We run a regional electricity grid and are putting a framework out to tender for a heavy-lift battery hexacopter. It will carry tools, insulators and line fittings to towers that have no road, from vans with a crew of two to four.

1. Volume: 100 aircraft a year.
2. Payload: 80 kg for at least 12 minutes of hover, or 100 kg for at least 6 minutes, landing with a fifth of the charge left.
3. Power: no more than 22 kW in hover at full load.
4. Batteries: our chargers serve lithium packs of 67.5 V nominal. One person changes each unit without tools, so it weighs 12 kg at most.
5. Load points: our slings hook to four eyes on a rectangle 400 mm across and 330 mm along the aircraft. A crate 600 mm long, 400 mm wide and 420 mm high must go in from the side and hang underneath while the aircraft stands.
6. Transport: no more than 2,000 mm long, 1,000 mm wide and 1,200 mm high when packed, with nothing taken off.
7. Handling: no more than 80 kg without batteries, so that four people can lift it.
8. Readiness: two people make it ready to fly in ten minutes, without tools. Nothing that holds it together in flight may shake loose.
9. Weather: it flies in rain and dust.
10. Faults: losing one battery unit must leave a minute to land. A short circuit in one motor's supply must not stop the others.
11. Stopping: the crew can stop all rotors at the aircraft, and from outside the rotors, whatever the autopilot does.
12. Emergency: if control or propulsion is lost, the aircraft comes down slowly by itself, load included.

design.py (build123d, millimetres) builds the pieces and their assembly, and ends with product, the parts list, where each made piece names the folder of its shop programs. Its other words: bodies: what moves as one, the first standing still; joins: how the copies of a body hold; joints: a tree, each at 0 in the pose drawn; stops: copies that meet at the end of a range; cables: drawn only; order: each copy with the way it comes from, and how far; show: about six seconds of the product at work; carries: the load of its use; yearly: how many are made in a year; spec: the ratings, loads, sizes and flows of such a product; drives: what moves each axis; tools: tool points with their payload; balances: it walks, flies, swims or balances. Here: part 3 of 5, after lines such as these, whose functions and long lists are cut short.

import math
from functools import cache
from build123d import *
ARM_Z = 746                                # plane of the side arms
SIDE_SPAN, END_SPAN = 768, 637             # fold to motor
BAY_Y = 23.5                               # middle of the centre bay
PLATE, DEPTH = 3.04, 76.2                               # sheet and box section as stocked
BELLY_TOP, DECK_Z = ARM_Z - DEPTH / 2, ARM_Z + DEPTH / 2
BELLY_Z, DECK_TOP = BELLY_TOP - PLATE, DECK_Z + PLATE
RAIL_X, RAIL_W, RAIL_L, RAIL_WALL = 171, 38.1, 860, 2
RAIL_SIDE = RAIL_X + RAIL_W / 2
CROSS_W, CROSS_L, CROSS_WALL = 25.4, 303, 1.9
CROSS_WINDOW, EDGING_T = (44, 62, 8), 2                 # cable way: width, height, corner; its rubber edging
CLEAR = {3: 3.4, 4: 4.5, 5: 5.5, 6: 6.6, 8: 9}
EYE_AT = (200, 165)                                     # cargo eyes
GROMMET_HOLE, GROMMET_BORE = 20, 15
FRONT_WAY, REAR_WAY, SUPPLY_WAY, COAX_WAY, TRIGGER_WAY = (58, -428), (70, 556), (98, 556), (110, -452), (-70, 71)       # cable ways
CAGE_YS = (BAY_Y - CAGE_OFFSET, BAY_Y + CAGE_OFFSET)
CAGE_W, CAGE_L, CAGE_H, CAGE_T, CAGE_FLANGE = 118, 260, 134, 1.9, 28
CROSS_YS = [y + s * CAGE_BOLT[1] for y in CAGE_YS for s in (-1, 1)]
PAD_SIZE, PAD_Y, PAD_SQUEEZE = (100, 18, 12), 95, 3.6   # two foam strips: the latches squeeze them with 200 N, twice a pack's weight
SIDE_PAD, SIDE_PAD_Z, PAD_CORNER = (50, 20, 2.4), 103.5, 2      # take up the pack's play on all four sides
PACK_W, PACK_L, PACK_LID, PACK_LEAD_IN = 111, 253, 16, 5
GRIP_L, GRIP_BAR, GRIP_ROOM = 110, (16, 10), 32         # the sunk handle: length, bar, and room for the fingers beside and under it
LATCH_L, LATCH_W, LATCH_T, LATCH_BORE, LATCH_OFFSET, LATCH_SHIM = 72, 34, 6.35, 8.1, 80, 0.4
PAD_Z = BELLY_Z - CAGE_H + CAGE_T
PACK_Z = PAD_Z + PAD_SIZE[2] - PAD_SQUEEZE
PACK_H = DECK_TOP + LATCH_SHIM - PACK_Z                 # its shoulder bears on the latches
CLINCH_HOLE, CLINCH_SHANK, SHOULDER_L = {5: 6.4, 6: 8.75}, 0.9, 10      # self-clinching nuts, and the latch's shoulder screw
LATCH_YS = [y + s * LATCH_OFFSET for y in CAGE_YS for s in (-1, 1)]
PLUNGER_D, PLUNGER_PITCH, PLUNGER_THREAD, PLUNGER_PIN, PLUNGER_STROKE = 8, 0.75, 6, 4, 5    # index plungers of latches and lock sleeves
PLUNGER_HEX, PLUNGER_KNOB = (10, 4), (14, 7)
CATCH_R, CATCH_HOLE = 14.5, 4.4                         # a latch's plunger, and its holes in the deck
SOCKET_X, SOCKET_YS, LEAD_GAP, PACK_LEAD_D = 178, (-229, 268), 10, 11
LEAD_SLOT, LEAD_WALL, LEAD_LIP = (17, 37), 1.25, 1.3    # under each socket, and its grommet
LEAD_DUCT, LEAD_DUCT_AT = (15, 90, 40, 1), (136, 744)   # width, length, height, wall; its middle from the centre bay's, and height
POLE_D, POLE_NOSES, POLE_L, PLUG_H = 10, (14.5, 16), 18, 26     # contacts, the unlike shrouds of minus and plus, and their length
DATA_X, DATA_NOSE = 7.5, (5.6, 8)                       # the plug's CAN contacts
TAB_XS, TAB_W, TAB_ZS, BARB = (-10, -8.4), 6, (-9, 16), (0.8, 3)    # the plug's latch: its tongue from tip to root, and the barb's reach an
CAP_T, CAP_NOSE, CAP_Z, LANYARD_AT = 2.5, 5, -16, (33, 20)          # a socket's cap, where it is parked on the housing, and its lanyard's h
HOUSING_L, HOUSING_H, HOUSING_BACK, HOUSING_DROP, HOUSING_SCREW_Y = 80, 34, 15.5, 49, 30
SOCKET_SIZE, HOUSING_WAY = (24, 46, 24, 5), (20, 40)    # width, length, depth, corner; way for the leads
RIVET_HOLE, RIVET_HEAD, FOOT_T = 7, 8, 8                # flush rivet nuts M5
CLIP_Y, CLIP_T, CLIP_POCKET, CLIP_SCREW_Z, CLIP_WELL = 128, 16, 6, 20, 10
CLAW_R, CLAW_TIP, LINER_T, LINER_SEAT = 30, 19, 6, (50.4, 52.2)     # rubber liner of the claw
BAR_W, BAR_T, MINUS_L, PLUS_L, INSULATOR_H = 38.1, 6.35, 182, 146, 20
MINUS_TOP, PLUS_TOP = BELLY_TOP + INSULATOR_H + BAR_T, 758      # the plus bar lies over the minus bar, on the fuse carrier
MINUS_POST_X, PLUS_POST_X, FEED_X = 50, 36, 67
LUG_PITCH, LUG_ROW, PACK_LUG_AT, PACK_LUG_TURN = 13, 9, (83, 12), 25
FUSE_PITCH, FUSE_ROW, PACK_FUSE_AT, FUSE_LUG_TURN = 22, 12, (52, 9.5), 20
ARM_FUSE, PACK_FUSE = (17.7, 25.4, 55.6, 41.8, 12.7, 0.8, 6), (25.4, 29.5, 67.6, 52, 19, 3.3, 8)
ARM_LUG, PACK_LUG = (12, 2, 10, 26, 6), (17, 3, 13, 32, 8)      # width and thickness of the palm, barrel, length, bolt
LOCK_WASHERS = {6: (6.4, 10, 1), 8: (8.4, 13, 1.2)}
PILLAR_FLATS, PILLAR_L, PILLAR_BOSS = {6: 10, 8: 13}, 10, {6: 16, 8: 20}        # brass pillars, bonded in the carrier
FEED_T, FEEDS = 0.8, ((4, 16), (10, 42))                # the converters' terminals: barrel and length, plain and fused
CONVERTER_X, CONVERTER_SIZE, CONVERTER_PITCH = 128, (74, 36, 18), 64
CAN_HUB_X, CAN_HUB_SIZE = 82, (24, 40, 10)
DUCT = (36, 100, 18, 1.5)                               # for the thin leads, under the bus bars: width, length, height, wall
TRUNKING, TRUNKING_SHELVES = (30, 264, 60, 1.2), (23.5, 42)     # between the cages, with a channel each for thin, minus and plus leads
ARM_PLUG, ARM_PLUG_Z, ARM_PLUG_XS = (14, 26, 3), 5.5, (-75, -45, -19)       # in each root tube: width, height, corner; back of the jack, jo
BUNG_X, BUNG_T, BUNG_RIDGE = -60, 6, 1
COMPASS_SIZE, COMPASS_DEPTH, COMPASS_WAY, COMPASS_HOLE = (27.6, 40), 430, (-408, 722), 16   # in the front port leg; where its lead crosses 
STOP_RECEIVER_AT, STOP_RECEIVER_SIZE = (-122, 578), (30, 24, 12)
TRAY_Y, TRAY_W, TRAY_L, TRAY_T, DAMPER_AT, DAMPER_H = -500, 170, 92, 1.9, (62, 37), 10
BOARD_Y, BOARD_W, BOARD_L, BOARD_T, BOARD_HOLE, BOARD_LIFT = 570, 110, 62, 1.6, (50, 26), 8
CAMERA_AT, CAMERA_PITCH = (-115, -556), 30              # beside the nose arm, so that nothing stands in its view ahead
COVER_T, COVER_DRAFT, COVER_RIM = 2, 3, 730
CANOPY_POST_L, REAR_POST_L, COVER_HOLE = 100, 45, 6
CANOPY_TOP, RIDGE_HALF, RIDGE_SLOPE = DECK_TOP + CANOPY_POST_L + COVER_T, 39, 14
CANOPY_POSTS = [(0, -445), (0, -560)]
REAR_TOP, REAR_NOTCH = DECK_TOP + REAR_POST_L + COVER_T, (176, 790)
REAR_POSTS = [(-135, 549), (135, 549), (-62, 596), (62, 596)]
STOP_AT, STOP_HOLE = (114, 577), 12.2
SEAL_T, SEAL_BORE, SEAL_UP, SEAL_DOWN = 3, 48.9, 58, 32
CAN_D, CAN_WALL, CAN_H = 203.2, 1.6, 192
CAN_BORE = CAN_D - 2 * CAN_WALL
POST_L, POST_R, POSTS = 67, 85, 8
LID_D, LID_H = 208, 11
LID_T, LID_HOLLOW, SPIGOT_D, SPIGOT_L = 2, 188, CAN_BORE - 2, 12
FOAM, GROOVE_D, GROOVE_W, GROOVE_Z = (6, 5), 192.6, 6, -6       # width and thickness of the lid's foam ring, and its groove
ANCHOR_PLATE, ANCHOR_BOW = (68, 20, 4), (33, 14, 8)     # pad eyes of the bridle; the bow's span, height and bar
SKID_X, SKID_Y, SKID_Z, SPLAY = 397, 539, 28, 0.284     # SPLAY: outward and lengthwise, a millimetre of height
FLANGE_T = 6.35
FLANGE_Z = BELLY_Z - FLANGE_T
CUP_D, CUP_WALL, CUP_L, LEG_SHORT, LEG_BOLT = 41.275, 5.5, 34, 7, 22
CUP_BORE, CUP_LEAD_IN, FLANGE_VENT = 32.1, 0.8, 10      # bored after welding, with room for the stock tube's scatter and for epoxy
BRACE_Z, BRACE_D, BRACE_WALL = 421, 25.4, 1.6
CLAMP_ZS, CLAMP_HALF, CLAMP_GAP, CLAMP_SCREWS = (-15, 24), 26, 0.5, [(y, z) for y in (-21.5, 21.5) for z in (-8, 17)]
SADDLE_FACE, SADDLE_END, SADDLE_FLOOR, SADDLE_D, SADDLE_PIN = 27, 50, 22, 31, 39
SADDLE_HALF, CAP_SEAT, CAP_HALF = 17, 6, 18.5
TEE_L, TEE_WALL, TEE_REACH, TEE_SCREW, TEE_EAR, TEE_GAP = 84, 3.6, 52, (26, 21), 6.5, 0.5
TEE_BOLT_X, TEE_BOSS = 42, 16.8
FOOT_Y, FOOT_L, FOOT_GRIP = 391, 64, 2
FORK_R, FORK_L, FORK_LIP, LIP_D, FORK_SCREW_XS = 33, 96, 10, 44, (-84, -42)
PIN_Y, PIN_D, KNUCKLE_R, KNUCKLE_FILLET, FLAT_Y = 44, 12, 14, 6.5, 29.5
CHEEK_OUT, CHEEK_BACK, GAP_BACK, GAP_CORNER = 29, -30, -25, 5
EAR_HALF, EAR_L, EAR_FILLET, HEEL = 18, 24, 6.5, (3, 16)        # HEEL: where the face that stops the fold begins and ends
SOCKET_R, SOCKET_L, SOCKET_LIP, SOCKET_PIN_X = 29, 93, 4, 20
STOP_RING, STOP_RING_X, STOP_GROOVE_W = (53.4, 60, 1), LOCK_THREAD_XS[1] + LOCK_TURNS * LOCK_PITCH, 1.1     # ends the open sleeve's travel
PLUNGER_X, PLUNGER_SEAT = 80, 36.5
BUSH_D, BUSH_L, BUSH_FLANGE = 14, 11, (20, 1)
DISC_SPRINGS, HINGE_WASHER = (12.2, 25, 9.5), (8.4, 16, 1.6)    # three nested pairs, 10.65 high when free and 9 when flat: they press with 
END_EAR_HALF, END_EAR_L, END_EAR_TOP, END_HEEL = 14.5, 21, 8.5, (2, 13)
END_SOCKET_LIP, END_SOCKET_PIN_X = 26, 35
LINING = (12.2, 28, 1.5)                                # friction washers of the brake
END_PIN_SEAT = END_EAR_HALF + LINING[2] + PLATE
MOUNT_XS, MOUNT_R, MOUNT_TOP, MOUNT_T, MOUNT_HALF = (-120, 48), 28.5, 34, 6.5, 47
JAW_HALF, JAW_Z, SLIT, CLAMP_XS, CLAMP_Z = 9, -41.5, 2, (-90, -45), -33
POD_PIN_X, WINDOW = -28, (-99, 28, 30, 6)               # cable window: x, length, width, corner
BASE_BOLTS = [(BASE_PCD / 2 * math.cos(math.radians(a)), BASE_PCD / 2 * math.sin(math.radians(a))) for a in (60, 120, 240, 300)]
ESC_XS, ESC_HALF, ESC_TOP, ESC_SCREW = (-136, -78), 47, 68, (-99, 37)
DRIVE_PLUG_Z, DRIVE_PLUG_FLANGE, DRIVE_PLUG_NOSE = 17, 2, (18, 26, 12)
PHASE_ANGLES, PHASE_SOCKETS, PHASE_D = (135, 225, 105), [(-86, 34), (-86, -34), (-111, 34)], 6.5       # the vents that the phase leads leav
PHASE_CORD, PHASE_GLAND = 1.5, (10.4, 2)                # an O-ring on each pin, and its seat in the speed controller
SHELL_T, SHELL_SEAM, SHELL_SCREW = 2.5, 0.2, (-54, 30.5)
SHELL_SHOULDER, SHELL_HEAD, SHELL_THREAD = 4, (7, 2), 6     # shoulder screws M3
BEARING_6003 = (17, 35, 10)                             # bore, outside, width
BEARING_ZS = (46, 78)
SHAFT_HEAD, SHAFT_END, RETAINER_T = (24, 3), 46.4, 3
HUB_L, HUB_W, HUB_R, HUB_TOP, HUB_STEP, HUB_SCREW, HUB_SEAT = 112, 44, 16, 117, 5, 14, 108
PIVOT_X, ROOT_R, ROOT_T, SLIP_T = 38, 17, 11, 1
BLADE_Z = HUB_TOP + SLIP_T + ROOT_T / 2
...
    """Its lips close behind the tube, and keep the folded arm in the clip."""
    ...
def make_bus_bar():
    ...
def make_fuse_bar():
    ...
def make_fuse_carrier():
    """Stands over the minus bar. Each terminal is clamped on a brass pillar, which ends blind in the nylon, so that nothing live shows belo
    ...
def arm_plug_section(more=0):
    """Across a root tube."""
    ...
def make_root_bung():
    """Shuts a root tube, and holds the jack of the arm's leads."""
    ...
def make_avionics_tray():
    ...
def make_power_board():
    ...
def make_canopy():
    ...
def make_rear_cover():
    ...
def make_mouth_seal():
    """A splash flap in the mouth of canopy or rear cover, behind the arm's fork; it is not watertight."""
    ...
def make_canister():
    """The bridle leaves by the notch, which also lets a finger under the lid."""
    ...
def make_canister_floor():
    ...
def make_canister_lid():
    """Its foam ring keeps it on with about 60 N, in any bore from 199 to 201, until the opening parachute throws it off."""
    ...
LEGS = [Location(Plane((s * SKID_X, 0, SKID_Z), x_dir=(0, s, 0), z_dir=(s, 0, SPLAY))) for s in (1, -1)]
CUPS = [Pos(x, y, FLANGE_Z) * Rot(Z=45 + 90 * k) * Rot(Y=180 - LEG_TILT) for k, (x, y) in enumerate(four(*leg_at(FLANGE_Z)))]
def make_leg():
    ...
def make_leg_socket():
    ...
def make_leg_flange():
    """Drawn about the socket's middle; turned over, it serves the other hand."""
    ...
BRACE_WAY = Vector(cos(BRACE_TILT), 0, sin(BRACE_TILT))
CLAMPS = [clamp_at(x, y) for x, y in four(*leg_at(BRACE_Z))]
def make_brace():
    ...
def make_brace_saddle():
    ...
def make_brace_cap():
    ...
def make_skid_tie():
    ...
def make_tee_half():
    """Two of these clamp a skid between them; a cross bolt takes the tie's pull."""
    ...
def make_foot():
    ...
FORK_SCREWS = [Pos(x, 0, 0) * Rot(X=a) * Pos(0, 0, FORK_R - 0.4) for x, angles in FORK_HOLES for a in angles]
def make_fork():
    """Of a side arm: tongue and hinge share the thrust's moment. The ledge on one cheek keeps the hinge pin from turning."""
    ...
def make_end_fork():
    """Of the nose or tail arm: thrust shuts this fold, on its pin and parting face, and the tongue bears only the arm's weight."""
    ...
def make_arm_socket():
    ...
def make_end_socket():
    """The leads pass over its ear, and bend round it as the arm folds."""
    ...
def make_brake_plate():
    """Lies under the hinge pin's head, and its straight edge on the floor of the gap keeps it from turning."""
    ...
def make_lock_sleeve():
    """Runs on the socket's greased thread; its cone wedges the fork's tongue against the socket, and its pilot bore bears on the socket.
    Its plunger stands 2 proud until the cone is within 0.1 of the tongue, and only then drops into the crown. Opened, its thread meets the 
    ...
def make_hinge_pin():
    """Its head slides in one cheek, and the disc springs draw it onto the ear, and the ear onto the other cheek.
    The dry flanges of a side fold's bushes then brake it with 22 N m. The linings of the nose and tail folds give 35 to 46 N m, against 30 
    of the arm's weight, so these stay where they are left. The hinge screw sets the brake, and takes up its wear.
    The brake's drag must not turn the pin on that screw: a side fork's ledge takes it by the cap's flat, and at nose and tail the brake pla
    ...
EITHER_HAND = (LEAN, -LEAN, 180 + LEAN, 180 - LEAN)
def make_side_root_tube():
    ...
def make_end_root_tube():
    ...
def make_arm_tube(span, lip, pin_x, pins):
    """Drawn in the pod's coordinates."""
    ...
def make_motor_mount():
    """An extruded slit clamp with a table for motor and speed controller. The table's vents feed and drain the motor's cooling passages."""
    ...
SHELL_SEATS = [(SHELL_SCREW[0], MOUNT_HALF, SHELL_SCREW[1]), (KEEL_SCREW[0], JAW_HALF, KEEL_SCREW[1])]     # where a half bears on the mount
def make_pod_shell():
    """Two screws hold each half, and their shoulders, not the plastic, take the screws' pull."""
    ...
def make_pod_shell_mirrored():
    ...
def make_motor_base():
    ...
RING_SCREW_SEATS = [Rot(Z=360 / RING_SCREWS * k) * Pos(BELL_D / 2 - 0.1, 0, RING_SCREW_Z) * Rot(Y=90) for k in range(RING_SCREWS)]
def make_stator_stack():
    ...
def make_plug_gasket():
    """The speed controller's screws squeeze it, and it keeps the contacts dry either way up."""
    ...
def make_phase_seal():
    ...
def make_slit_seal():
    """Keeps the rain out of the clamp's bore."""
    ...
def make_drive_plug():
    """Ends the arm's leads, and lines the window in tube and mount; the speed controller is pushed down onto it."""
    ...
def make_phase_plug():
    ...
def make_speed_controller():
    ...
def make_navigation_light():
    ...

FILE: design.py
def make_battery_pack():
    """Its handle is sunk in the lid, over its centre of mass."""
    wide, thick = GRIP_BAR
    top = PACK_H + PACK_LID
    with BuildPart() as pack:
        with BuildSketch():
            RectangleRounded(PACK_W, PACK_L, 6)
        extrude(amount=PACK_H)
        chamfer(pack.faces().sort_by(Axis.Z)[0].edges(), PACK_LEAD_IN)
        with BuildSketch(Plane.XY.offset(PACK_H)):
            RectangleRounded(PACK_W - 40, PACK_L - 24, 8)
        extrude(amount=PACK_LID, taper=8)
        with BuildSketch(Plane.XY.offset(top)):
            with Locations((-wide / 2 - GRIP_ROOM, 0)):
                RectangleRounded(GRIP_ROOM + wide + 10, GRIP_L, 8, align=(Align.MIN, Align.CENTER))
        extrude(amount=-thick - GRIP_ROOM, mode=Mode.SUBTRACT)
        with BuildSketch(Plane.XZ):
            with Locations((0, top - thick / 2)):
                RectangleRounded(wide, thick, 4)
        extrude(amount=GRIP_L / 2 + 1, both=True)
    return pack.part


def make_pack_socket():
    """The aircraft's half is live from the other packs, so its pins stand sunk in narrow wells and have insulating tips."""
    (outer, inner), tip, (reach, length) = TAB_XS, TAB_ZS[0], BARB
    with BuildPart() as socket:
        with BuildSketch():
            RectangleRounded(*SOCKET_SIZE[:2], SOCKET_SIZE[3])
        extrude(amount=-SOCKET_SIZE[2])
        for s, nose in zip((-1, 1), POLE_NOSES):
            drill((0, s * LEAD_GAP, 0), (0, 0, -1), nose + 0.2, POLE_L + 1)
            drill((0, s * LEAD_GAP, -3), (0, 0, -1), POLE_D, POLE_L, Mode.ADD)
        drill((DATA_X, 0, 0), (0, 0, -1), DATA_NOSE[0] + 0.2, DATA_NOSE[1] + 1)
        ledge, back = tip + length + 0.1, inner + 2.2
        extrude(outline([(outer - 0.1, 0), (outer - 0.1, ledge), (outer - reach - 0.3, ledge), (outer - reach - 0.3, tip - 1), (back, tip - 1), (back, 0)], Plane.XZ),
                TAB_W / 2 + 0.2, both=True, mode=Mode.SUBTRACT)
    return socket.part


def make_pack_plug():
    """The pack's half has female contacts, 5 deep inside insulating shrouds. The wider shroud is plus, and keys the plug; the small nose carries the pack's
    CAN line."""
    (outer, inner), root = TAB_XS, TAB_ZS[1]
    with BuildPart() as plug:
        with BuildSketch():
            RectangleRounded(22, 44, 4)
        with BuildSketch(Plane.XY.offset(PLUG_H)):
            RectangleRounded(15, 34, 4)
        loft()
        for s, nose in zip((-1, 1), POLE_NOSES):
            drill((0, s * LEAD_GAP, 0), (0, 0, -1), nose, POLE_L, Mode.ADD)
            drill((0, s * LEAD_GAP, -2), (0, 0, -1), POLE_D, POLE_L)
        drill((DATA_X, 0, 0), (0, 0, -1), *DATA_NOSE, Mode.ADD)
        with Locations((inner + 2, 0, 0)):
            Box(10, TAB_W + 2, root, align=(Align.MAX, Align.CENTER, Align.MIN), mode=Mode.SUBTRACT)
        with Locations((outer, 0, root)):
            Box(inner + 2 - outer, TAB_W, 4, align=(Align.MIN, Align.CENTER, Align.MIN))
    return plug.part


def make_plug_tongue():
    """The plug's springy latch: a thumb on it frees the barb from the socket."""
    (outer, inner), (tip, root), (reach, length) = TAB_XS, TAB_ZS, BARB
    with BuildPart() as tongue:
        extrude(outline([(outer, root), (outer, tip + length), (outer - reach, tip + length), (outer, tip), (inner, tip), (inner, root)], Plane.XZ), TAB_W / 2, both=True)
    return tongue.part


def make_socket_cap():
    """Seals the live wells of a socket that flies without its pack. While the plug is in, it is parked on the housing."""
    with BuildPart() as cap:
        with BuildSketch():
            RectangleRounded(*SOCKET_SIZE[:2], SOCKET_SIZE[3])
        extrude(amount=CAP_T)
        for x, y, d in NOSES:
            drill((x, y, 0), (0, 0, -1), d + 0.9, CAP_NOSE, Mode.ADD)
            drill((x, y, 0), (0, 0, -1), d - 3, CAP_NOSE)
    return cap.part


def make_cable_lug(width, thick, barrel, length, bolt):
    with BuildPart() as lug:
        with BuildSketch():
            with Locations((4, 0)):
                SlotOverall(width + 8, width)
            Circle(bolt / 2 + 0.2, mode=Mode.SUBTRACT)
        extrude(amount=thick)
        drill((9, 0, barrel / 2 + 0.5), (1, 0, 0), barrel, length - 9, Mode.ADD)
    return lug.part


def make_fuse(d, body, length, centres, width, thick, bolt):
    with BuildPart() as fuse:
        with BuildSketch():
            with Locations((centres / 2, 0)):
                RectangleRounded(length, width, 2)
            with Locations((0, 0), (centres, 0)):
                Circle(bolt / 2 + 0.3, mode=Mode.SUBTRACT)
        extrude(amount=thick)
        drill(((centres - body) / 2, 0, thick / 2), (1, 0, 0), d, body, Mode.ADD)
    return fuse.part


def make_pillar(size):
    with BuildPart() as pillar:
        with BuildSketch():
            RegularPolygon(PILLAR_FLATS[size] / 2, 6, major_radius=False)
            Circle(size / 2, mode=Mode.SUBTRACT)
        extrude(amount=-PILLAR_L)
    return pillar.part


def make_duct(width, length, height, wall, shelves=()):
    """Its lid and shelves are clipped in as the leads are laid, and are drawn as one with it"""
    with BuildPart() as duct:
        with BuildSketch(Plane.XZ):
            with Locations((0, height / 2)):
                RectangleRounded(width, height, wall)
                Rectangle(width - 2 * wall, height - 2 * wall, mode=Mode.SUBTRACT)
            for z in shelves:
                with Locations((0, z)):
                    Rectangle(width, wall)
        extrude(amount=length / 2, both=True)
    return duct.part


def make_arm_jack():
    """Ends the frame's leads. It is drawn down the root tube until its ridge snaps through the bung."""
    back, joint, front = ARM_PLUG_XS
    with BuildPart() as jack:
        extrude(Pos(back, 0, 0) * arm_plug_section(), joint - back)
        extrude(Pos(BUNG_X, 0, 0) * arm_plug_section(2 * BUNG_RIDGE), -2)
        loft([Pos(BUNG_X + BUNG_T + x, 0, 0) * arm_plug_section(more) for x, more in ((0, BUNG_RIDGE), (4, 0))])
        extrude(Pos(joint, 0, 0) * arm_plug_section(-2), -8, mode=Mode.SUBTRACT)
    return jack.part


def make_arm_plug():
    """Ends the arm's leads; it passes the window in the pod, and is reached through the open fold."""
    back, joint, front = ARM_PLUG_XS
    with BuildPart() as plug:
        extrude(Pos(joint, 0, 0) * arm_plug_section(), front - joint)
        extrude(Pos(joint, 0, 0) * arm_plug_section(-2), -7.5)
    return plug.part


def make_compass():
    d, length = COMPASS_SIZE
    return make_turned([(0, 0), (d / 2, 0), (d / 2, length - 1), (d / 2 - 1, length), (0, length)])


def make_plunger():
    flats, high = PLUNGER_HEX
    with BuildPart() as body:
        with BuildSketch():
            RegularPolygon(flats / 2, 6, major_radius=False, rotation=30)
        extrude(amount=high)
        drill((0, 0, 0), (0, 0, -1), PLUNGER_D, PLUNGER_THREAD, Mode.ADD)
        drill((0, 0, high), (0, 0, -1), PLUNGER_PIN + 0.1, high + PLUNGER_THREAD)
    return body.part


def make_plunger_pin():
    """Pulled and twisted, its knob rests with the pin drawn in."""
    r, seat, tip, (knob, high) = PLUNGER_PIN / 2, PLUNGER_HEX[1], -PLUNGER_THREAD - PLUNGER_STROKE, PLUNGER_KNOB
    return make_turned([(0, tip), (r - 0.3, tip), (r, tip + 0.3), (r, seat), (4.5, seat), (4.5, seat + 2), (knob / 2, seat + 4), (knob / 2, seat + high - 1),
                        (knob / 2 - 1, seat + high), (0, seat + high)])


def make_feed_terminal(d, length):
    with BuildPart() as terminal:
        with BuildSketch():
            with Locations((3, 0)):
                SlotOverall(14, 8)
            Circle(2.15, mode=Mode.SUBTRACT)
        extrude(amount=FEED_T)
        drill((7, 0, d / 2 + 0.3), (1, 0, 0), d, length - 7, Mode.ADD)
    return terminal.part


def insulator_thread(height):
    return min(10, height / 2 - 2)


def make_insulator(height):
    with BuildPart() as post:
        with BuildSketch():
            RegularPolygon(10, 6, major_radius=False)
            Circle(3, mode=Mode.SUBTRACT)
        extrude(amount=height)
        with Locations((0, 0, height / 2)):
            Cylinder(4, height - 2 * insulator_thread(height))
    return post.part


@cache
def make_standoff(size, length):
    """Hexagon standoff, stud below and thread above."""
    with BuildPart() as post:
        with BuildSketch():
            RegularPolygon({3: 5.5, 5: 8}[size] / 2, 6, major_radius=False)
        extrude(amount=length)
        drill((0, 0, 0), (0, 0, -1), size, size + 3, Mode.ADD)
        drill((0, 0, length), (0, 0, -1), size, min(2 * size, length - 2))
    return post.part


def make_damper():
    with BuildPart() as damper:
        revolve(outline([(0, -6), (1.5, -6), (1.5, 0), (5, 0), (5, 1), (4, DAMPER_H / 2), (5, DAMPER_H - 1), (5, DAMPER_H), (1.5, DAMPER_H), (1.5, DAMPER_H - 5),
                         (0, DAMPER_H - 5)], Plane.XZ), Axis.Z)
    return damper.part


def make_case(width, length, height, screws=(), size=3):
    """A boxed electronic unit, with tapped holes underneath."""
    with BuildPart() as case:
        with BuildSketch():
            RectangleRounded(width, length, 3)
        extrude(amount=height)
        chamfer(case.faces().sort_by(Axis.Z)[-1].edges(), 1)
        for x in screws:
            drill((x, 0, 0), (0, 0, 1), size, 8)
    return case.part


def make_flight_controller():
    with BuildPart() as controller:
        add(make_case(46, 82, 14))
        with Locations((0, 0, 14)):                                 # the isolated inertial unit
            add(make_case(38, 38, 18))
    return controller.part


def make_pilot_camera():
    with BuildPart() as camera:
        add(make_case(38, 20, 18, (CAMERA_PITCH / 2, -CAMERA_PITCH / 2)))
        drill((0, -10, 9), (0, -1, 0), 14, 11, Mode.ADD)
        drill((0, -21, 9), (0, 1, 0), 10, 1)
    return camera.part


def make_satellite_antenna():
    return make_turned([(0, -10), (2.5, -10), (2.5, 0), (12, 0), (12, 12), (13.5, 14), (13.5, 30), (12, 32), (12, 70), (10.5, 71.5), (0, 71.5)])


def make_whip_antenna():
    return make_turned([(0, -10), (2.5, -10), (2.5, 0), (9, 0), (9, 5), (3.2, 9), (2.2, 128), (1.2, 130), (0, 130)])


def make_stop_button():
    return make_turned([(0, -20), (6, -20), (6, 0), (8, 0), (8, 1.5), (5, 2), (5, 3.5), (0, 4)])


def make_parachute():
    r, neck, rim, top = CAN_BORE / 2 - 1, LID_HOLLOW / 2 - 1, CAN_H - SPIGOT_L - 1, CAN_H + LID_H - LID_T - 0.3
    return make_turned([(0, 3), (14, 3), (14, 0), (68, 0), (68, 5), (r - 3, 5), (r, 8), (r, rim - 5), (neck, rim), (neck, top - 5), (neck - 5, top), (0, top)])


def make_bridle_anchor():
    span, high, bar = ANCHOR_BOW
    with BuildPart() as anchor:
        with BuildLine(Plane.XZ) as bow:
            FilletPolyline((-span / 2, 1), (-span / 2, ANCHOR_PLATE[2] + high), (span / 2, ANCHOR_PLATE[2] + high), (span / 2, 1), radius=10)
        with BuildSketch(Plane(bow.line @ 0, z_dir=bow.line % 0)):
            Circle(bar / 2)
        sweep()
        with BuildSketch():
            SlotOverall(*ANCHOR_PLATE[:2])
            with GridLocations(ANCHOR_PITCH, 1, 2, 1):
                Circle(CLEAR[6] / 2, mode=Mode.SUBTRACT)
        extrude(amount=ANCHOR_PLATE[2])
    return anchor.part


def make_edging():
    """A channel strip, laid round the edge of a cable window."""
    def window(more):
        return CROSS_WINDOW[0] + 2 * more, CROSS_WINDOW[1] + 2 * more, CROSS_WINDOW[2] + more

    with BuildPart() as edging:
        with BuildSketch():
            RectangleRounded(*window(3))
            RectangleRounded(*window(-EDGING_T), mode=Mode.SUBTRACT)
        extrude(amount=CROSS_WALL / 2 + 1.2, both=True)
        with BuildSketch():
            RectangleRounded(*window(4))
            RectangleRounded(*window(0), mode=Mode.SUBTRACT)
        extrude(amount=CROSS_WALL / 2, both=True, mode=Mode.SUBTRACT)
    return edging.part


def make_grommet(d, way_d, wall, lip=2.5):
    r, hole, bore = d / 2 + lip, d / 2, way_d / 2
    return make_turned([(bore, -2), (hole - 0.5, -2), (hole + 0.8, 0), (hole, 0), (hole, wall), (r, wall), (r - 1, wall + 2), (bore, wall + 2)])


def make_lead_grommet():
    """Oblong, through deck and rail: a lug passes it beside the other lead."""
    width, length = LEAD_SLOT
    wall = PLATE + RAIL_WALL
    with BuildPart() as grommet:
        for z, more, high, mode in ((-2, 0.8, 2, Mode.ADD), (0, 0, wall, Mode.ADD), (wall, LEAD_LIP, 2, Mode.ADD), (-2, -LEAD_WALL, wall + 4, Mode.SUBTRACT)):
            with BuildSketch(Plane.XY.offset(z)):
                SlotOverall(length + 2 * more, width + 2 * more, rotation=90)
            extrude(amount=high, mode=mode)
    return grommet.part


def make_eye_nut():
    with BuildPart() as eye:
        with Locations((0, 0, 18)):
            Torus(11.2, 3, rotation=(90, 0, 0))
        Cone(8.5, 6, 10, align=(Align.CENTER, Align.CENTER, Align.MIN))
        drill((0, 0, 0), (0, 0, 1), 6, 13)
    return eye.part


def make_rivet_nut():
    return make_turned([(2.5, 0), (RIVET_HEAD / 2, 0), (RIVET_HOLE / 2, (RIVET_HOLE - RIVET_HEAD) / 2), (RIVET_HOLE / 2, -10), (2.5, -10)])


def make_bush():
    d, t = BUSH_FLANGE
    return make_turned([(PIN_D / 2 + 0.01, t), (d / 2, t), (d / 2, 0), (BUSH_D / 2 + 0.015, 0), (BUSH_D / 2 + 0.015, -BUSH_L), (PIN_D / 2 + 0.01, -BUSH_L)])


# ---- Standard screws and nuts
KEYS = {"ISO4762": {3: 2.5, 4: 3, 5: 4, 6: 5, 8: 6}, "ISO7380": {3: 2, 4: 2.5, 5: 3, 6: 4, 8: 5}, "ISO10642": {3: 2, 4: 2.5}, "ISO4026": {5: 2.5}}
HEADS = {"ISO4762": {3: 5.5, 4: 7, 5: 8.5, 6: 10, 8: 13}, "ISO7380": {3: 5.7, 4: 7.6, 5: 9.5, 6: 10.5, 8: 14}}


def with_socket(profile, top, key):
    with BuildPart() as screw:
        revolve(outline(profile, Plane.XZ), Axis.Z)
        with BuildSketch(Plane.XY.offset(top)):
            RegularPolygon(key / 2, 6, major_radius=False)
        extrude(amount=-0.6 * key, mode=Mode.SUBTRACT)
    return screw.part


@cache
def make_screw(name):
    kind, size = name.split(" M")
    d, length = map(int, size.split("x"))
    r, head = d / 2, HEADS.get(kind, {}).get(d, 0) / 2
    crown = {"ISO4762": [(r, 0), (head, 0), (head, 0.9 * d), (0.9 * head, d)],
             "ISO7380": [(r, 0), (head, 0), (head, 0.08 * d), (0.82 * head, 0.3 * d), (0.48 * head, 0.55 * d)],
             "ISO10642": [(r, -0.62 * d), (1.12 * d, 0)], "ISO4026": [(r, 0)]}[kind]
    top = crown[-1][1]
    return with_socket([(0, -length), (r - 0.4, -length), (r, 0.4 - length), *crown, (0, top)], top, KEYS[kind][d])


def make_shoulder_screw():
    """ISO 7379, shoulder 8, thread M6."""
    top = SHOULDER_L + 5.5
    return with_socket([(0, -11), (3, -11), (3, 0), (4, 0), (4, SHOULDER_L), (6.5, SHOULDER_L), (6.5, top - 0.5), (6, top), (0, top)], top, 4)


def make_shell_screw():
    """Its shoulder is as long as the shell is thick."""
    r, head, top, tip = SHELL_SHOULDER / 2, SHELL_HEAD[0] / 2, SHELL_T + SHELL_HEAD[1], -SHELL_THREAD
    return with_socket([(0, tip), (1.1, tip), (1.5, tip + 0.4), (1.5, 0), (r, 0), (r, SHELL_T), (head, SHELL_T), (head, top - 0.3), (head - 0.3, top), (0, top)], top, 2)


def make_clinch_nut(size):
    r, shank, (body, height) = size / 2, CLINCH_HOLE[size] / 2, {5: (4.35, 2), 6: (5.5, 4)}[size]
    return make_turned([(r, -CLINCH_SHANK), (shank, -CLINCH_SHANK), (shank, 0), (body, 0), (body, height), (r, height)])


@cache
def make_locknut(size):
    flats, body, top = {4: (7, 3.2, 5), 5: (8, 4.7, 6.2), 6: (10, 5.2, 7)}[size]
    with BuildPart() as nut:
        with BuildSketch():
            RegularPolygon(flats / 2, 6, major_radius=False)
        extrude(amount=body)
        add(Solid.make_cone(0.47 * flats, 0.4 * flats, top - body, Plane.XY.offset(body)))
        drill((0, 0, 0), (0, 0, 1), size, top)
    return nut.part


def make_panel_nut():
    with BuildPart() as nut:
        with BuildSketch():
            RegularPolygon(7, 6, major_radius=False)
            Circle(6, mode=Mode.SUBTRACT)
        extrude(amount=3)
    return nut.part


# ---- Where each copy stands; screws point along -z, and pieces of the six arms are listed arm by arm
OVER = Rot(X=180)


def upright(spots, z):
    return [Pos(x, y, z) for x, y, *rest in spots]


def hanging(spots, z):
    return [Pos(x, y, z) * OVER for x, y, *rest in spots]


def on(frames, *places):
    return [frame * place for frame in frames for place in places]


SIDES = [Location(), Rot(Z=180)]
PIVOTS = [Rot(Z=a) * Pos(PIVOT_X, 0, 0) for a in (0, 180)]
UPPER, LOWER = ([k for k, arm in enumerate(ARMS) if arm[4] == up] for up in (True, False))
MINUS_BAR, PLUS_BAR = (Pos(0, BAY_Y, top - BAR_T) for top in (MINUS_TOP, PLUS_TOP))


def sign(value):
    return (value > 0) - (value < 0)


def seats(bar, taps, turn):
    """On a bar, pointing away from its middle, turned so many degrees from x."""
    return [bar * Pos(x, y, BAR_T) * Rot(Z=sign(y or 1) * (turn if x >= 0 else 180 - turn)) for x, y in taps]


ARM_FUSE_SEATS, PACK_FUSE_SEATS = (seats(PLUS_BAR, BAR_TAPS["plus"][size], 90) for size in (6, 8))
# Minus lugs lie on their bar, plus lugs on the outer tags of their fuses
ARM_SEATS = [seats(MINUS_BAR, LUG_TAPS, 90),
             [seat * Pos(ARM_FUSE[3], 0, ARM_FUSE[5]) * Rot(Z=FUSE_LUG_TURN * sign(x * y)) for seat, (x, y) in zip(ARM_FUSE_SEATS, FUSE_TAPS)]]
PACK_SEATS = [seats(MINUS_BAR, BAR_TAPS["minus"][8], PACK_LUG_TURN),
              [seat * Pos(PACK_FUSE[3], 0, PACK_FUSE[5]) * Rot(Z=-90 * sign(x * y)) for seat, (x, y) in zip(PACK_FUSE_SEATS, BAR_TAPS["plus"][8])]]
HOUSINGS = [Pos(s * SOCKET_X, y, DECK_TOP) * Rot(Z=90 - 90 * s) for s in (1, -1) for y in SOCKET_YS]
RIVETS = [Pos(s * RAIL_SIDE, y, ARM_Z + z) * Rot(Y=90 * s) for s in (1, -1) for y, z in RIVET_SPOTS]
CLIPS = [side * place for side, y in zip(SIDES, (CLIP_Y, -CLIP_Y)) for place in (Pos(RAIL_SIDE, -y, ARM_Z), Pos(RAIL_SIDE, y, ARM_Z) * OVER)]
TEES = on(SIDES, Pos(SKID_X, 0, SKID_Z) * Rot(Z=180))
HATCH_TOP, LATCH_TOP = DECK_TOP + PLATE, DECK_TOP + LATCH_SHIM + LATCH_T
TRAY_Z, BOARD_Z, CAN_Z = DECK_TOP + DAMPER_H, DECK_TOP + BOARD_LIFT, HATCH_TOP + POST_L
TRAY_TOP, CAN_FOOT = TRAY_Z + TRAY_T, CAN_Z + PLATE
TERMINALS = on(ARM_SEATS[0], Pos(0, 0, ARM_LUG[1])) + on(ARM_FUSE_SEATS, Pos(0, 0, ARM_FUSE[5])) + on(ARM_SEATS[1], Pos(0, 0, ARM_LUG[1]))
PACK_TERMINALS = on(PACK_FUSE_SEATS, Pos(0, 0, PACK_FUSE[5])) + on(PACK_SEATS[0] + PACK_SEATS[1], Pos(0, 0, PACK_LUG[1]))
BAR_SEATS = [bar * Pos(s * x, 0, BAR_T) for bar, x in ((MINUS_BAR, MINUS_POST_X), (PLUS_BAR, PLUS_POST_X)) for s in (1, -1)]
FEED_SEATS = [seats(bar, FEED_TAPS, 0) for bar in (MINUS_BAR, PLUS_BAR)]
GROMMETS = {"Deck plate": upright(DECK_WAYS, DECK_Z), "Belly plate": upright(BELLY_WAYS, BELLY_Z), "Hatch": [Pos(TRIGGER_WAY[0], BAY_Y + TRIGGER_WAY[1], DECK_TOP)],
            "Canister floor": [Pos(0, BAY_Y, CAN_Z)]}
CATCHES = [Pos(CATCH_R, y, LATCH_TOP) for y in LATCH_YS]
# A lock's plunger stands on top, where it is seen before flight and its weight keeps it in.
SLEEVES = [fold * Rot(X=-90 * round(arm[3] / 90)) * Location(Plane((0, 0, 0), x_dir=(0, 0, 1), z_dir=(1, 0, 0))) for fold, arm in zip(FOLDS, ARMS)]
PLUNGERS = on(SLEEVES, Pos(PLUNGER_SEAT, 0, PLUNGER_X) * Rot(Y=90))
PIN_SEATS = on(HINGES[:2], Pos(0, 0, END_PIN_SEAT)) + on(HINGES[2:], Pos(0, 0, EAR_HALF + BUSH_FLANGE[1]))
PIN_ENDS = on(HINGES, Pos(0, 0, -CHEEK_OUT - DISC_SPRINGS[2]) * OVER)
LEG_X, LEG_Y = leg_at(FLANGE_Z)
ALONG_X = Rot(Y=90)
LEAD_LANE_X = RAIL_X - RAIL_W / 2 - LEAD_DUCT[0] / 2

PLACES = {
    "Belly plate": [Pos(0, 0, BELLY_Z)],
    "Deck plate": [Pos(0, 0, DECK_Z)],
    "Hatch": [Pos(0, BAY_Y, DECK_TOP)],
    "Hatch screw": upright(HATCH_SCREWS, HATCH_TOP),
    "Post nut": hanging(DECK_NUTS[5], DECK_Z) + hanging(CAN_POSTS, DECK_TOP),
    "Port rail": [Pos(RAIL_X, 0, ARM_Z)],
    "Starboard rail": [Pos(-RAIL_X, 0, ARM_Z)],
    "Cross member": [Pos(0, y, ARM_Z) for y in CROSS_YS],
    "Crush sleeve": upright([at for at in THROUGH_BOLTS if at not in OUTBOARD_BOLTS], BELLY_TOP),
    "Outboard spacer": upright(OUTBOARD_BOLTS, BELLY_TOP),
    "End block": END_BLOCKS,
    "Root block": ROOT_BLOCKS,
    "Lower block screw": hanging(BLOCK_BOLTS, BELLY_Z),
    "Upper block screw": upright(BLOCK_BOLTS, DECK_TOP),
    "Frame bolt": upright([at for at in RAIL_BOLTS if at not in ANCHOR_BOLTS] + four(*EYE_AT), DECK_TOP),
    "Leg bolt": upright(LEG_BOLTS, DECK_TOP),
    "Cage bolt": upright([at for at in CAGE_BOLTS if at not in ANCHOR_BOLTS], DECK_TOP),
    "Bridle anchor": upright(ANCHORS, DECK_TOP),
    "Anchor bolt": upright(ANCHOR_BOLTS, DECK_TOP + ANCHOR_PLATE[2]),
    "Frame nut": hanging(RAIL_BOLTS, BELLY_Z) + hanging(CAGE_BOLTS, BELLY_Z - CAGE_T),
    "Eye nut": hanging(four(*EYE_AT), BELLY_Z),
    "Grommet": [place for places in GROMMETS.values() for place in places],
    "Lead grommet": upright(SOCKET_SPOTS, DECK_Z - RAIL_WALL),
    "Edging": [Pos(0, y + s * (CROSS_W - CROSS_WALL) / 2, ARM_Z) * Rot(X=90) for y in CROSS_YS for s in (1, -1)]
              + [Pos(s * (RAIL_X - (RAIL_W - RAIL_WALL) / 2), y, z) * ALONG_X for s in (1, -1) for y, z in LEAD_WINDOWS],
    "Rail grommet": [Pos(RAIL_X + s * (RAIL_W / 2 - RAIL_WALL), *COMPASS_WAY) * Rot(Y=90 * s) for s in (1, -1)],
    "Lead duct": [Pos(s * LEAD_LANE_X, BAY_Y + t * LEAD_DUCT_AT[0], LEAD_DUCT_AT[1] - LEAD_DUCT[2] / 2) for s in (1, -1) for t in (-1, 1)],
    "Trunking": [Pos(0, y, BELLY_TOP) for y in CAGE_YS],
    "Rivet nut": RIVETS,
    "Rail screw": on(RIVETS, Pos(0, 0, FOOT_T)),
    "Arm clip": CLIPS,
    "Clip liner": on(CLIPS, Pos(clip_centre()[0], LINER_T / 2, clip_centre()[1]) * Rot(X=90)),
    "Cage strap": on(CAGES, Pos(0, 0, BELLY_Z - CAGE_H)),
    "Cage side": on(CAGES, *on(SIDES, Pos(CAGE_W / 2 - CAGE_T, 0, BELLY_Z - CAGE_H) * Location(Plane.YZ))),
    "Pack pad": on(CAGES, *(Pos(0, s * PAD_Y, PAD_Z) for s in (1, -1))),
    "Side pad": on(CAGES, *(Rot(Z=90 * k) * Pos(0, size / 2 - CAGE_T, BELLY_Z - CAGE_H + SIDE_PAD_Z) * Rot(X=90) for k, size in enumerate((CAGE_L, CAGE_W) * 2))),
    "Battery pack": on(CAGES, Pos(0, 0, PACK_Z)),
    "Latch washer": [Pos(0, y, DECK_TOP) for y in LATCH_YS],
    "Pack latch": [Pos(0, y, DECK_TOP + LATCH_SHIM) for y in LATCH_YS],
    "Latch plunger": CATCHES,
    "Latch plunger pin": CATCHES,
    "Latch thrust washer": [Pos(0, y, LATCH_TOP) for y in LATCH_YS],
    "Latch screw": [Pos(0, y, DECK_Z + CLINCH_SHANK) for y in LATCH_YS],
    "Latch nut": hanging(DECK_NUTS[6], DECK_Z),
    "Socket housing": HOUSINGS,
    "Pack socket": on(HOUSINGS, Pos(0, 0, HOUSING_H)),
    "Pack plug": on(HOUSINGS, Pos(0, 0, HOUSING_H)),
    "Plug tongue": on(HOUSINGS, Pos(0, 0, HOUSING_H)),
    "Socket cap": on(HOUSINGS, CAP_PARK),
    "Low insulator": upright(INSULATORS, BELLY_TOP),
    "Insulator screw": hanging(INSULATORS + CARRIER_FEET, BELLY_Z),
    "Bus bar": [MINUS_BAR],
    "Fuse carrier": [Pos(0, BAY_Y, 0)],
    "Pillar": [Pos(x, BAY_Y + y, top) for size, x, y, top in PILLARS if size == 6] + hanging(CARRIER_FEET, BELLY_TOP),
    "Pack pillar": [Pos(x, BAY_Y + y, top) for size, x, y, top in PILLARS if size == 8],
    "Fuse bar": [PLUS_BAR],
    "Bar screw": on(BAR_SEATS, Pos(0, 0, LOCK_WASHERS[6][2])),
    "Fuse link": ARM_FUSE_SEATS,
    "Pack fuse": PACK_FUSE_SEATS,
    "Cable lug": ARM_SEATS[0] + ARM_SEATS[1],
    "Pack lug": PACK_SEATS[0] + PACK_SEATS[1],
    "Lock washer": TERMINALS + BAR_SEATS,
    "Lug screw": on(TERMINALS, Pos(0, 0, LOCK_WASHERS[6][2])),
    "Pack lock washer": PACK_TERMINALS,
    "Pack screw": on(PACK_TERMINALS[:8], Pos(0, 0, LOCK_WASHERS[8][2])),
    "Pillar screw": on(PACK_TERMINALS[8:], Pos(0, 0, LOCK_WASHERS[8][2])),
    "Ring terminal": FEED_SEATS[0],
    "Fused terminal": FEED_SEATS[1],
    "Terminal screw": on(FEED_SEATS[0] + FEED_SEATS[1], Pos(0, 0, FEED_T)),
    "Signal duct": [Pos(0, BAY_Y, BELLY_TOP)],
    "CAN hub": [Pos(s * CAN_HUB_X, BAY_Y, BELLY_TOP) for s in (1, -1)],
    "Converter": on(upright(CONVERTERS, BELLY_TOP), Rot(Z=90)),
    "Converter screw": hanging(CONVERTER_SCREWS, BELLY_Z),
    "Pilot camera": upright([CAMERA_AT], BELLY_TOP),
    "Camera screw": hanging(CAMERA_SCREWS, BELLY_Z),
    "Damper": upright(DAMPERS, DECK_TOP),
    "Avionics tray": [Pos(0, TRAY_Y, TRAY_Z)],
    "Tray screw": upright(DAMPERS, TRAY_TOP),
    "Flight controller": [Pos(0, TRAY_Y, TRAY_TOP)],
    "Satellite receiver": [Pos(55, TRAY_Y, TRAY_TOP)],
    "Radio link": [Pos(-55, TRAY_Y, TRAY_TOP)],
    "Satellite antenna": upright(AERIALS, DECK_TOP),
    "Whip antenna": hanging(AERIALS, BELLY_Z),
    "Board standoff": upright(BOARD_POSTS, DECK_TOP),
    "Power board": [Pos(0, BOARD_Y, BOARD_Z)],
    "Board screw": upright(BOARD_POSTS, BOARD_Z + BOARD_T),
    "Canopy post": upright(CANOPY_POSTS, DECK_TOP),
    "Rear cover post": upright(REAR_POSTS, DECK_TOP),
    "Canopy": [Location()],
    "Rear cover": [Location()],
    "Cover screw": upright(CANOPY_POSTS, CANOPY_TOP) + upright(REAR_POSTS, REAR_TOP),
    "Stop button": upright([STOP_AT], REAR_TOP),
    "Stop button nut": hanging([STOP_AT], REAR_TOP - COVER_T),
    "Stop receiver": hanging([STOP_RECEIVER_AT], REAR_TOP - COVER_T),
    "Mouth seal": on(ROOTS[:2], Pos(-FORK_L - SEAL_T, 0, 0) * Location(Plane.YZ)),
    "Canister post": upright(CAN_POSTS, HATCH_TOP),
    "Canister floor": [Pos(0, BAY_Y, CAN_Z)],
    "Canister": [Pos(0, BAY_Y, CAN_FOOT)],
    "Canister screw": upright(CAN_POSTS, CAN_FOOT),
    "Parachute": [Pos(0, BAY_Y, CAN_FOOT)],
    "Canister lid": [Pos(0, BAY_Y, CAN_FOOT + CAN_H)],

    "Lid ring": [Pos(0, BAY_Y, CAN_FOOT + CAN_H + GROOVE_Z - FOAM[0] / 2)],
    "Leg": LEGS,
    "Foot": on(LEGS, Pos(FOOT_Y, 0, 0) * ALONG_X, Pos(-FOOT_Y, 0, 0) * ALONG_X),
    "Leg flange": [Pos(x, y, FLANGE_Z + FLANGE_T / 2) * turn for (x, y), turn in zip(four(LEG_X, LEG_Y), (Location(), Rot(Y=180), Rot(Z=180), OVER))],
    "Leg socket": CUPS,
    "Leg socket bolt": on(CUPS, Pos(0, CUP_D / 2, LEG_BOLT) * Rot(X=-90)),
    "Leg socket nut": on(CUPS, Pos(0, -CUP_D / 2, LEG_BOLT) * Rot(X=90)),
    "Compass": [CUPS[3] * Pos(0, 0, COMPASS_DEPTH)],
    "Compass grommet": [Pos(LEG_X, -LEG_Y, FLANGE_Z)],
    "Brace": [Location(Plane((0, s * leg_at(BRACE_Z)[1], BRACE_Z), x_dir=way(clamp, 0, 1, 0), z_dir=(1, 0, 0))) * Rot(Z=90) for s, clamp in ((1, CLAMPS[0]), (-1, CLAMPS[3]))],
    "Brace saddle": CLAMPS,
    "Brace cap": CLAMPS,
    "Brace pin": on(CLAMPS, Pos(BRACE_WAY * SADDLE_PIN) * Rot(X=-90) * Pos(0, 0, -15)),
    "Brace screw": on(CLAMPS, *(Pos(-CAP_SEAT, y, z) * Rot(Y=-90) for y, z in CLAMP_SCREWS)),
    "Skid tie": [Pos(0, 0, SKID_Z) * ALONG_X],
    "Tee half": on(TEES, Location(), OVER),
    "Tee screw": on(TEES, *(Pos(TEE_SCREW[0], s * TEE_SCREW[1], TEE_EAR) for s in (1, -1))),
    "Tie bolt": on(TEES, Pos(TEE_BOLT_X, 0, TEE_BOSS)),
    "Tee nut": on(TEES, *(Pos(TEE_SCREW[0], s * TEE_SCREW[1], -TEE_EAR) * OVER for s in (1, -1)), Pos(TEE_BOLT_X, 0, -TEE_BOSS) * OVER),
    "End root tube": FOLDS[:2],
    "Side root tube": FOLDS[2:],
    "Block pin": on(END_BLOCKS + ROOT_BLOCKS, Pos(0, 0, 35)),
    "Root bung": on(ROOTS, Pos(BUNG_X, 0, 0) * Location(Plane.YZ)),
    "Arm jack": ROOTS,
    "Arm plug": ROOTS,
    "End fork": FOLDS[:2],
    "Fork": FOLDS[2:],
    "Fork screw": on(FOLDS, *FORK_SCREWS),
    "Hinge pin": PIN_SEATS,
    "Brake lining": on(HINGES[:2], Pos(0, 0, END_EAR_HALF), Pos(0, 0, -END_EAR_HALF) * OVER),
    "Brake plate": on(HINGES[:2], Pos(0, 0, END_PIN_SEAT - PLATE)),
    "Disc springs": on(PIN_ENDS, Pos(0, 0, -DISC_SPRINGS[2])),
    "Hinge washer": PIN_ENDS,
    "Hinge screw": on(PIN_ENDS, Pos(0, 0, HINGE_WASHER[2])),
    "End socket": FOLDS[:2],
    "Arm socket": FOLDS[2:],
    "End hinge bush": on(HINGES[:2], *(turn * Pos(0, 0, END_EAR_HALF - BUSH_L - 0.3) for turn in (Location(), OVER))),
    "Hinge bush": on(HINGES[2:], Pos(0, 0, EAR_HALF), Pos(0, 0, -EAR_HALF) * OVER),
    "Socket pin": [fold * turn * Pos(END_SOCKET_PIN_X if k < 2 else SOCKET_PIN_X, 0, SOCKET_R - 0.3) for k, fold in enumerate(FOLDS) for turn in (Location(), OVER)],
    "Stop ring": on(FOLDS, Pos(STOP_RING_X, 0, 0) * ALONG_X),
    "Lock sleeve": SLEEVES,
    "Lock plunger": PLUNGERS,
    "Lock plunger pin": PLUNGERS,
    "End arm tube": PODS[:2],
    "Side arm tube": PODS[2:],
    "Motor mount": PODS,
    "Mount pin": on(PODS, Pos(POD_PIN_X, 0.2 - MOUNT_R, 0) * Rot(X=90)),
    "Slit seal": PODS,
    "Clamp screw": on(PODS, *(Pos(x, JAW_HALF, CLAMP_Z) * Rot(X=-90) for x in CLAMP_XS)),
    "Pod shell": PODS,
    "Pod shell mirrored": PODS,
    "Shell screw": on(PODS, *(Pos(x, s * y, z) * Rot(X=-90 * s) for x, y, z in SHELL_SEATS for s in (1, -1))),
    "Drive plug": PODS,
    "Plug gasket": on(PODS, Pos(0, 0, DRIVE_PLUG_FLANGE)),
    "Speed controller": PODS,
    "Phase plug": on(PODS, *upright(PHASE_SOCKETS, MOUNT_TOP)),
    "Phase seal": on(PODS, *upright(PHASE_SOCKETS, MOUNT_TOP + PHASE_GLAND[1] / 2)),
    "Controller screw": on(PODS, *hanging([(ESC_SCREW[0], s * ESC_SCREW[1]) for s in (1, -1)], MOUNT_TOP - MOUNT_T)),
    "Navigation light": PODS,
    "Motor base": PODS,
    "Base screw": on(PODS, *hanging(BASE_BOLTS, MOUNT_TOP - MOUNT_T)),
    "Stator stack": PODS,
    "Stator winding": PODS,
    "Bearing outer ring": on(PODS, *(Pos(0, 0, z) for z in BEARING_ZS)),
    "Bearing inner ring": on(ROTORS, *(Pos(0, 0, z) for z in BEARING_ZS)),
    "Bearing spacer": on(ROTORS, Pos(0, 0, BEARING_ZS[0] + BEARING_6003[2])),
    "Motor shaft": ROTORS,
    "Shaft retainer": on(ROTORS, Pos(0, 0, BEARING_ZS[0] - RETAINER_T)),
    "Retainer screw": on(ROTORS, Pos(0, 0, BEARING_ZS[0] - RETAINER_T) * OVER),
    "Bell cap": ROTORS,
    "Magnet ring": ROTORS,
    "Ring screw": on(ROTORS, *RING_SCREW_SEATS),
    "Blade hub": ROTORS,
    "Hub screw": on(ROTORS, *upright(four(HUB_SCREW, HUB_SCREW), HUB_SEAT)),
    "Hub plate": on(ROTORS, Pos(0, 0, HUB_PLATE_Z)),
    "Inner blade washer": on(ROTORS, *on(PIVOTS, Pos(0, 0, HUB_TOP))),
    "Outer blade washer": on(ROTORS, *on(PIVOTS, Pos(0, 0, BLADE_Z + ROOT_T / 2))),
    "Blade cushion": on(ROTORS, *on(PIVOTS, Pos(0, 0, BLADE_Z + ROOT_T / 2 + SLIP_T))),
    "Blade bush": on(ROTORS, *on(PIVOTS, Pos(0, 0, HUB_TOP))),
    "Blade screw": on(ROTORS, *on(PIVOTS, Pos(0, 0, HUB_PLATE_Z + HUB_PLATE_SEAT))),
    "Upper blade": on([ROTORS[k] for k in UPPER], *on(PIVOTS, Pos(0, 0, BLADE_Z))),
    "Lower blade": on([ROTORS[k] for k in LOWER], *on(PIVOTS, Pos(0, 0, BLADE_Z) * OVER)),
}

# Screws with neither locknut nor lock washer go in with medium thread-locker, which a hinge screw gets anew whenever its brake is set;
# those that bear on plastic have a dry nylon patch instead. Neither is drawn
SCREWS = {"Lower block screw": "ISO7380 M6x16", "Upper block screw": "ISO7380 M6x16", "Frame bolt": "ISO4762 M6x90", "Leg bolt": "ISO4762 M6x90",
          "Cage bolt": "ISO4762 M6x95", "Rail screw": "ISO7380 M5x16", "Insulator screw": "ISO7380 M6x10", "Bar screw": "ISO4762 M6x14", "Lug screw": "ISO4762 M6x10",
          "Converter screw": "ISO7380 M4x10", "Camera screw": "ISO7380 M3x8", "Tray screw": "ISO7380 M3x6", "Board screw": "ISO7380 M3x6", "Cover screw": "ISO7380 M5x10",
          "Canister screw": "ISO7380 M5x10", "Leg socket bolt": "ISO4762 M5x50", "Brace screw": "ISO4762 M3x12", "Tee screw": "ISO4762 M4x20",
          "Tie bolt": "ISO7380 M4x40", "Hatch screw": "ISO7380 M5x10", "Terminal screw": "ISO7380 M4x6", "Anchor bolt": "ISO4762 M6x100", "Hinge screw": "ISO7380 M8x16",
          "Block pin": "ISO4026 M5x12", "Fork screw": "ISO10642 M4x10", "Socket pin": "ISO4026 M5x6", "Mount pin": "ISO4026 M5x6", "Clamp screw": "ISO4762 M5x18",
          "Controller screw": "ISO4762 M4x14", "Base screw": "ISO4762 M5x16", "Retainer screw": "ISO7380 M6x16",
          "Ring screw": "ISO10642 M3x8", "Hub screw": "ISO4762 M5x18", "Blade screw": "ISO7380 M8x30", "Pack screw": "ISO4762 M8x12", "Pillar screw": "ISO4762 M8x16"}
NUTS = {"Frame nut": 6, "Leg socket nut": 5, "Tee nut": 4}


def copies(name, piece=None):
    """All copies of a piece in their places; screws and nuts need no shape."""
    if piece is None:
        piece = make_screw(SCREWS[name]) if name in SCREWS else make_locknut(NUTS[name])
    return [place * piece for place in PLACES[name]]


if __name__ == "__main__":
    assembly = Compound(children=[
        *copies("Belly plate", make_belly_plate()),  # Belly plate
        *copies("Deck plate", make_deck_plate()),  # Deck plate
        *copies("Hatch", make_hatch()),  # Hatch
        *copies("Hatch screw"),  # Hatch screw
        *copies("Post nut", make_clinch_nut(5)),  # Post nut
        *copies("Port rail", make_port_rail()),  # Port rail
        *copies("Starboard rail", make_starboard_rail()),  # Starboard rail
        *copies("Cross member", make_cross_member()),  # Cross member
        *copies("Crush sleeve", make_crush_sleeve()),  # Crush sleeve
        *copies("Outboard spacer", make_outboard_spacer()),  # Outboard spacer
        *copies("End block", make_end_block()),  # End block
        *copies("Root block", make_root_block()),  # Root block
        *copies("Lower block screw"),  # Lower block screw
        *copies("Upper block screw"),  # Upper block screw
        *copies("Frame bolt"),  # Frame bolt
        *copies("Leg bolt"),  # Leg bolt
        *copies("Cage bolt"),  # Cage bolt
        *copies("Bridle anchor", make_bridle_anchor()),  # Bridle anchor
        *copies("Anchor bolt"),  # Anchor bolt
        *copies("Frame nut"),  # Frame nut
        *copies("Eye nut", make_eye_nut()),  # Eye nut
        *copies("Grommet", make_grommet(GROMMET_HOLE, GROMMET_BORE, PLATE)),  # Grommet
        *copies("Rail grommet", make_grommet(COMPASS_HOLE, COMPASS_HOLE - 2 * LEAD_WALL, RAIL_WALL, LEAD_LIP)),  # Rail grommet
        *copies("Lead grommet", make_lead_grommet()),  # Lead grommet
        *copies("Lead duct", make_duct(*LEAD_DUCT)),  # Lead duct
        *copies("Trunking", make_duct(*TRUNKING, TRUNKING_SHELVES)),  # Trunking
        *copies("Edging", make_edging()),  # Edging
        *copies("Rivet nut", make_rivet_nut()),  # Rivet nut
        *copies("Rail screw"),  # Rail screw
        *copies("Arm clip", make_arm_clip()),  # Arm clip
        *copies("Clip liner", make_clip_liner()),  # Clip liner
        *copies("Cage strap", make_cage_strap()),  # Cage strap
        *copies("Cage side", make_cage_side()),  # Cage side
        *copies("Pack pad", make_pack_pad()),  # Pack pad
        *copies("Side pad", make_pad(*SIDE_PAD)),  # Side pad
        *copies("Battery pack", make_battery_pack()),  # Battery pack
        *copies("Latch washer", make_ring(8.2, 20, LATCH_SHIM)),  # Latch washer
        *copies("Pack latch", make_pack_latch()),  # Pack latch
        *copies("Latch plunger", make_plunger()),  # Latch plunger
        *copies("Latch plunger pin", make_plunger_pin()),  # Latch plunger pin
        *copies("Latch thrust washer", make_ring(8.2, 16, 1)),  # Latch thrust washer
        *copies("Latch screw", make_shoulder_screw()),  # Latch screw
        *copies("Latch nut", make_clinch_nut(6)),  # Latch nut
        *copies("Socket housing", make_socket_housing()),  # Socket housing
        *copies("Pack socket", make_pack_socket()),  # Pack socket
        *copies("Pack plug", make_pack_plug()),  # Pack plug
        *copies("Plug tongue", make_plug_tongue()),  # Plug tongue
        *copies("Socket cap", make_socket_cap()),  # Socket cap
        *copies("Low insulator", make_insulator(INSULATOR_H)),  # Low insulator
        *copies("Insulator screw"),  # Insulator screw
        *copies("Bus bar", make_bus_bar()),  # Bus bar
        *copies("Fuse carrier", make_fuse_carrier()),  # Fuse carrier
        *copies("Pillar", make_pillar(6)),  # Pillar
        *copies("Pack pillar", make_pillar(8)),  # Pack pillar
        *copies("Fuse bar", make_fuse_bar()),  # Fuse bar
        *copies("Bar screw"),  # Bar screw
        *copies("Cable lug", make_cable_lug(*ARM_LUG)),  # Cable lug
        *copies("Fuse link", make_fuse(*ARM_FUSE)),  # Fuse link
        *copies("Pack fuse", make_fuse(*PACK_FUSE)),  # Pack fuse
        *copies("Pack lug", make_cable_lug(*PACK_LUG)),  # Pack lug
        *copies("Lug screw"),  # Lug screw
        *copies("Lock washer", make_ring(*LOCK_WASHERS[6])),  # Lock washer
        *copies("Pack lock washer", make_ring(*LOCK_WASHERS[8])),  # Pack lock washer
        *copies("Pack screw"),  # Pack screw
        *copies("Pillar screw"),  # Pillar screw
        *copies("Ring terminal", make_feed_terminal(*FEEDS[0])),  # Ring terminal
        *copies("Fused terminal", make_feed_terminal(*FEEDS[1])),  # Fused terminal
        *copies("Terminal screw"),  # Terminal screw
        *copies("Signal duct", make_duct(*DUCT)),  # Signal duct
        *copies("CAN hub", make_case(*CAN_HUB_SIZE)),  # CAN hub
        *copies("Converter", make_case(*CONVERTER_SIZE, (CONVERTER_PITCH / 2, -CONVERTER_PITCH / 2), 4)),  # Converter
        *copies("Converter screw"),  # Converter screw
        *copies("Pilot camera", make_pilot_camera()),  # Pilot camera
        *copies("Camera screw"),  # Camera screw
        *copies("Damper", make_damper()),  # Damper
        *copies("Avionics tray", make_avionics_tray()),  # Avionics tray
        *copies("Tray screw"),  # Tray screw
        *copies("Flight controller", make_flight_controller()),  # Flight controller
        *copies("Satellite receiver", make_case(44, 60, 15)),  # Satellite receiver
        *copies("Radio link", make_case(44, 60, 15)),  # Radio link
        *copies("Satellite antenna", make_satellite_antenna()),  # Satellite antenna
        *copies("Whip antenna", make_whip_antenna()),  # Whip antenna
        *copies("Board standoff", make_standoff(3, BOARD_LIFT)),  # Board standoff
        *copies("Power board", make_power_board()),  # Power board
        *copies("Board screw"),  # Board screw
        *copies("Canopy post", make_standoff(5, CANOPY_POST_L)),  # Canopy post
        *copies("Rear cover post", make_standoff(5, REAR_POST_L)),  # Rear cover post
        *copies("Canopy", make_canopy()),  # Canopy
        *copies("Rear cover", make_rear_cover()),  # Rear cover
        *copies("Cover screw"),  # Cover screw
        *copies("Stop button", make_stop_button()),  # Stop button
        *copies("Stop button nut", make_panel_nut()),  # Stop button nut
        *copies("Stop receiver", make_case(*STOP_RECEIVER_SIZE)),  # Stop receiver
        *copies("Mouth seal", make_mouth_seal()),  # Mouth seal
        *copies("Canister post", make_standoff(5, POST_L)),  # Canister post
        *copies("Canister floor", make_canister_floor()),  # Canister floor
        *copies("Canister", make_canister()),  # Canister
        *copies("Canister screw"),  # Canister screw
        *copies("Parachute", make_parachute()),  # Parachute
        *copies("Canister lid", make_canister_lid()),  # Canister lid
        *copies("Lid ring", make_ring(GROOVE_D, GROOVE_D + 2 * FOAM[1], FOAM[0])),  # Lid ring
        *copies("Leg", make_leg()),  # Leg
        *copies("Foot", make_foot()),  # Foot
        *copies("Leg flange", make_leg_flange()),  # Leg flange
        *copies("Leg socket", make_leg_socket()),  # Leg socket
        *copies("Leg socket bolt"),  # Leg socket bolt
        *copies("Leg socket nut"),  # Leg socket nut
        *copies("Compass", make_compass()),  # Compass
        *copies("Compass grommet", make_grommet(FLANGE_VENT, 3, FLANGE_T, LEAD_LIP)),  # Compass grommet
        *copies("Brace", make_brace()),  # Brace
        *copies("Brace saddle", make_brace_saddle()),  # Brace saddle
        *copies("Brace cap", make_brace_cap()),  # Brace cap
        *copies("Brace pin", make_ring(2.4, 4, 30)),  # Brace pin
        *copies("Brace screw"),  # Brace screw
        *copies("Skid tie", make_skid_tie()),  # Skid tie
        *copies("Tee half", make_tee_half()),  # Tee half
        *copies("Tee screw"),  # Tee screw
        *copies("Tie bolt"),  # Tie bolt
        *copies("Tee nut"),  # Tee nut
        *copies("End root tube", make_end_root_tube()),  # End root tube
        *copies("Side root tube", make_side_root_tube()),  # Side root tube
        *copies("Block pin"),  # Block pin
        *copies("Root bung", make_root_bung()),  # Root bung
        *copies("Arm jack", make_arm_jack()),  # Arm jack
        *copies("Arm plug", make_arm_plug()),  # Arm plug
        *copies("End fork", make_end_fork()),  # End fork
        *copies("Fork", make_fork()),  # Fork
        *copies("Fork screw"),  # Fork screw
        *copies("Hinge pin", make_hinge_pin()),  # Hinge pin
        *copies("Brake lining", make_ring(*LINING)),  # Brake lining
        *copies("Brake plate", make_brake_plate()),  # Brake plate
        *copies("Disc springs", make_ring(*DISC_SPRINGS)),  # Disc springs
        *copies("Hinge washer", make_ring(*HINGE_WASHER)),  # Hinge washer
        *copies("Hinge screw"),  # Hinge screw
        *copies("End socket", make_end_socket()),  # End socket
        *copies("End hinge bush", make_ring(PIN_D + 0.02, BUSH_D + 0.03, BUSH_L)),  # End hinge bush
        *copies("Arm socket", make_arm_socket()),  # Arm socket
        *copies("Hinge bush", make_bush()),  # Hinge bush
        *copies("Socket pin"),  # Socket pin
        *copies("Stop ring", make_ring(*STOP_RING)),  # Stop ring
        *copies("Lock sleeve", make_lock_sleeve()),  # Lock sleeve
        *copies("Lock plunger", make_plunger()),  # Lock plunger
        *copies("Lock plunger pin", make_plunger_pin()),  # Lock plunger pin
        *copies("End arm tube", make_arm_tube(END_SPAN, END_SOCKET_LIP, END_SOCKET_PIN_X, (90, -90))),  # End arm tube
        *copies("Side arm tube", make_arm_tube(SIDE_SPAN, SOCKET_LIP, SOCKET_PIN_X, EITHER_HAND)),  # Side arm tube
        *copies("Motor mount", make_motor_mount()),  # Motor mount
        *copies("Mount pin"),  # Mount pin
        *copies("Slit seal", make_slit_seal()),  # Slit seal
        *copies("Clamp screw"),  # Clamp screw
        *copies("Pod shell", make_pod_shell()),  # Pod shell
        *copies("Pod shell mirrored", make_pod_shell_mirrored()),  # Pod shell mirrored
        *copies("Shell screw", make_shell_screw()),  # Shell screw
        *copies("Drive plug", make_drive_plug()),  # Drive plug
        *copies("Plug gasket", make_plug_gasket()),  # Plug gasket
        *copies("Speed controller", make_speed_controller()),  # Speed controller
        *copies("Phase plug", make_phase_plug()),  # Phase plug
        *copies("Phase seal", make_phase_seal()),  # Phase seal
        *copies("Controller screw"),  # Controller screw
        *copies("Navigation light", make_navigation_light()),  # Navigation light
        *copies("Motor base", make_motor_base()),  # Motor base
        *copies("Base screw"),  # Base screw
        *copies("Stator stack", make_stator_stack()),  # Stator stack
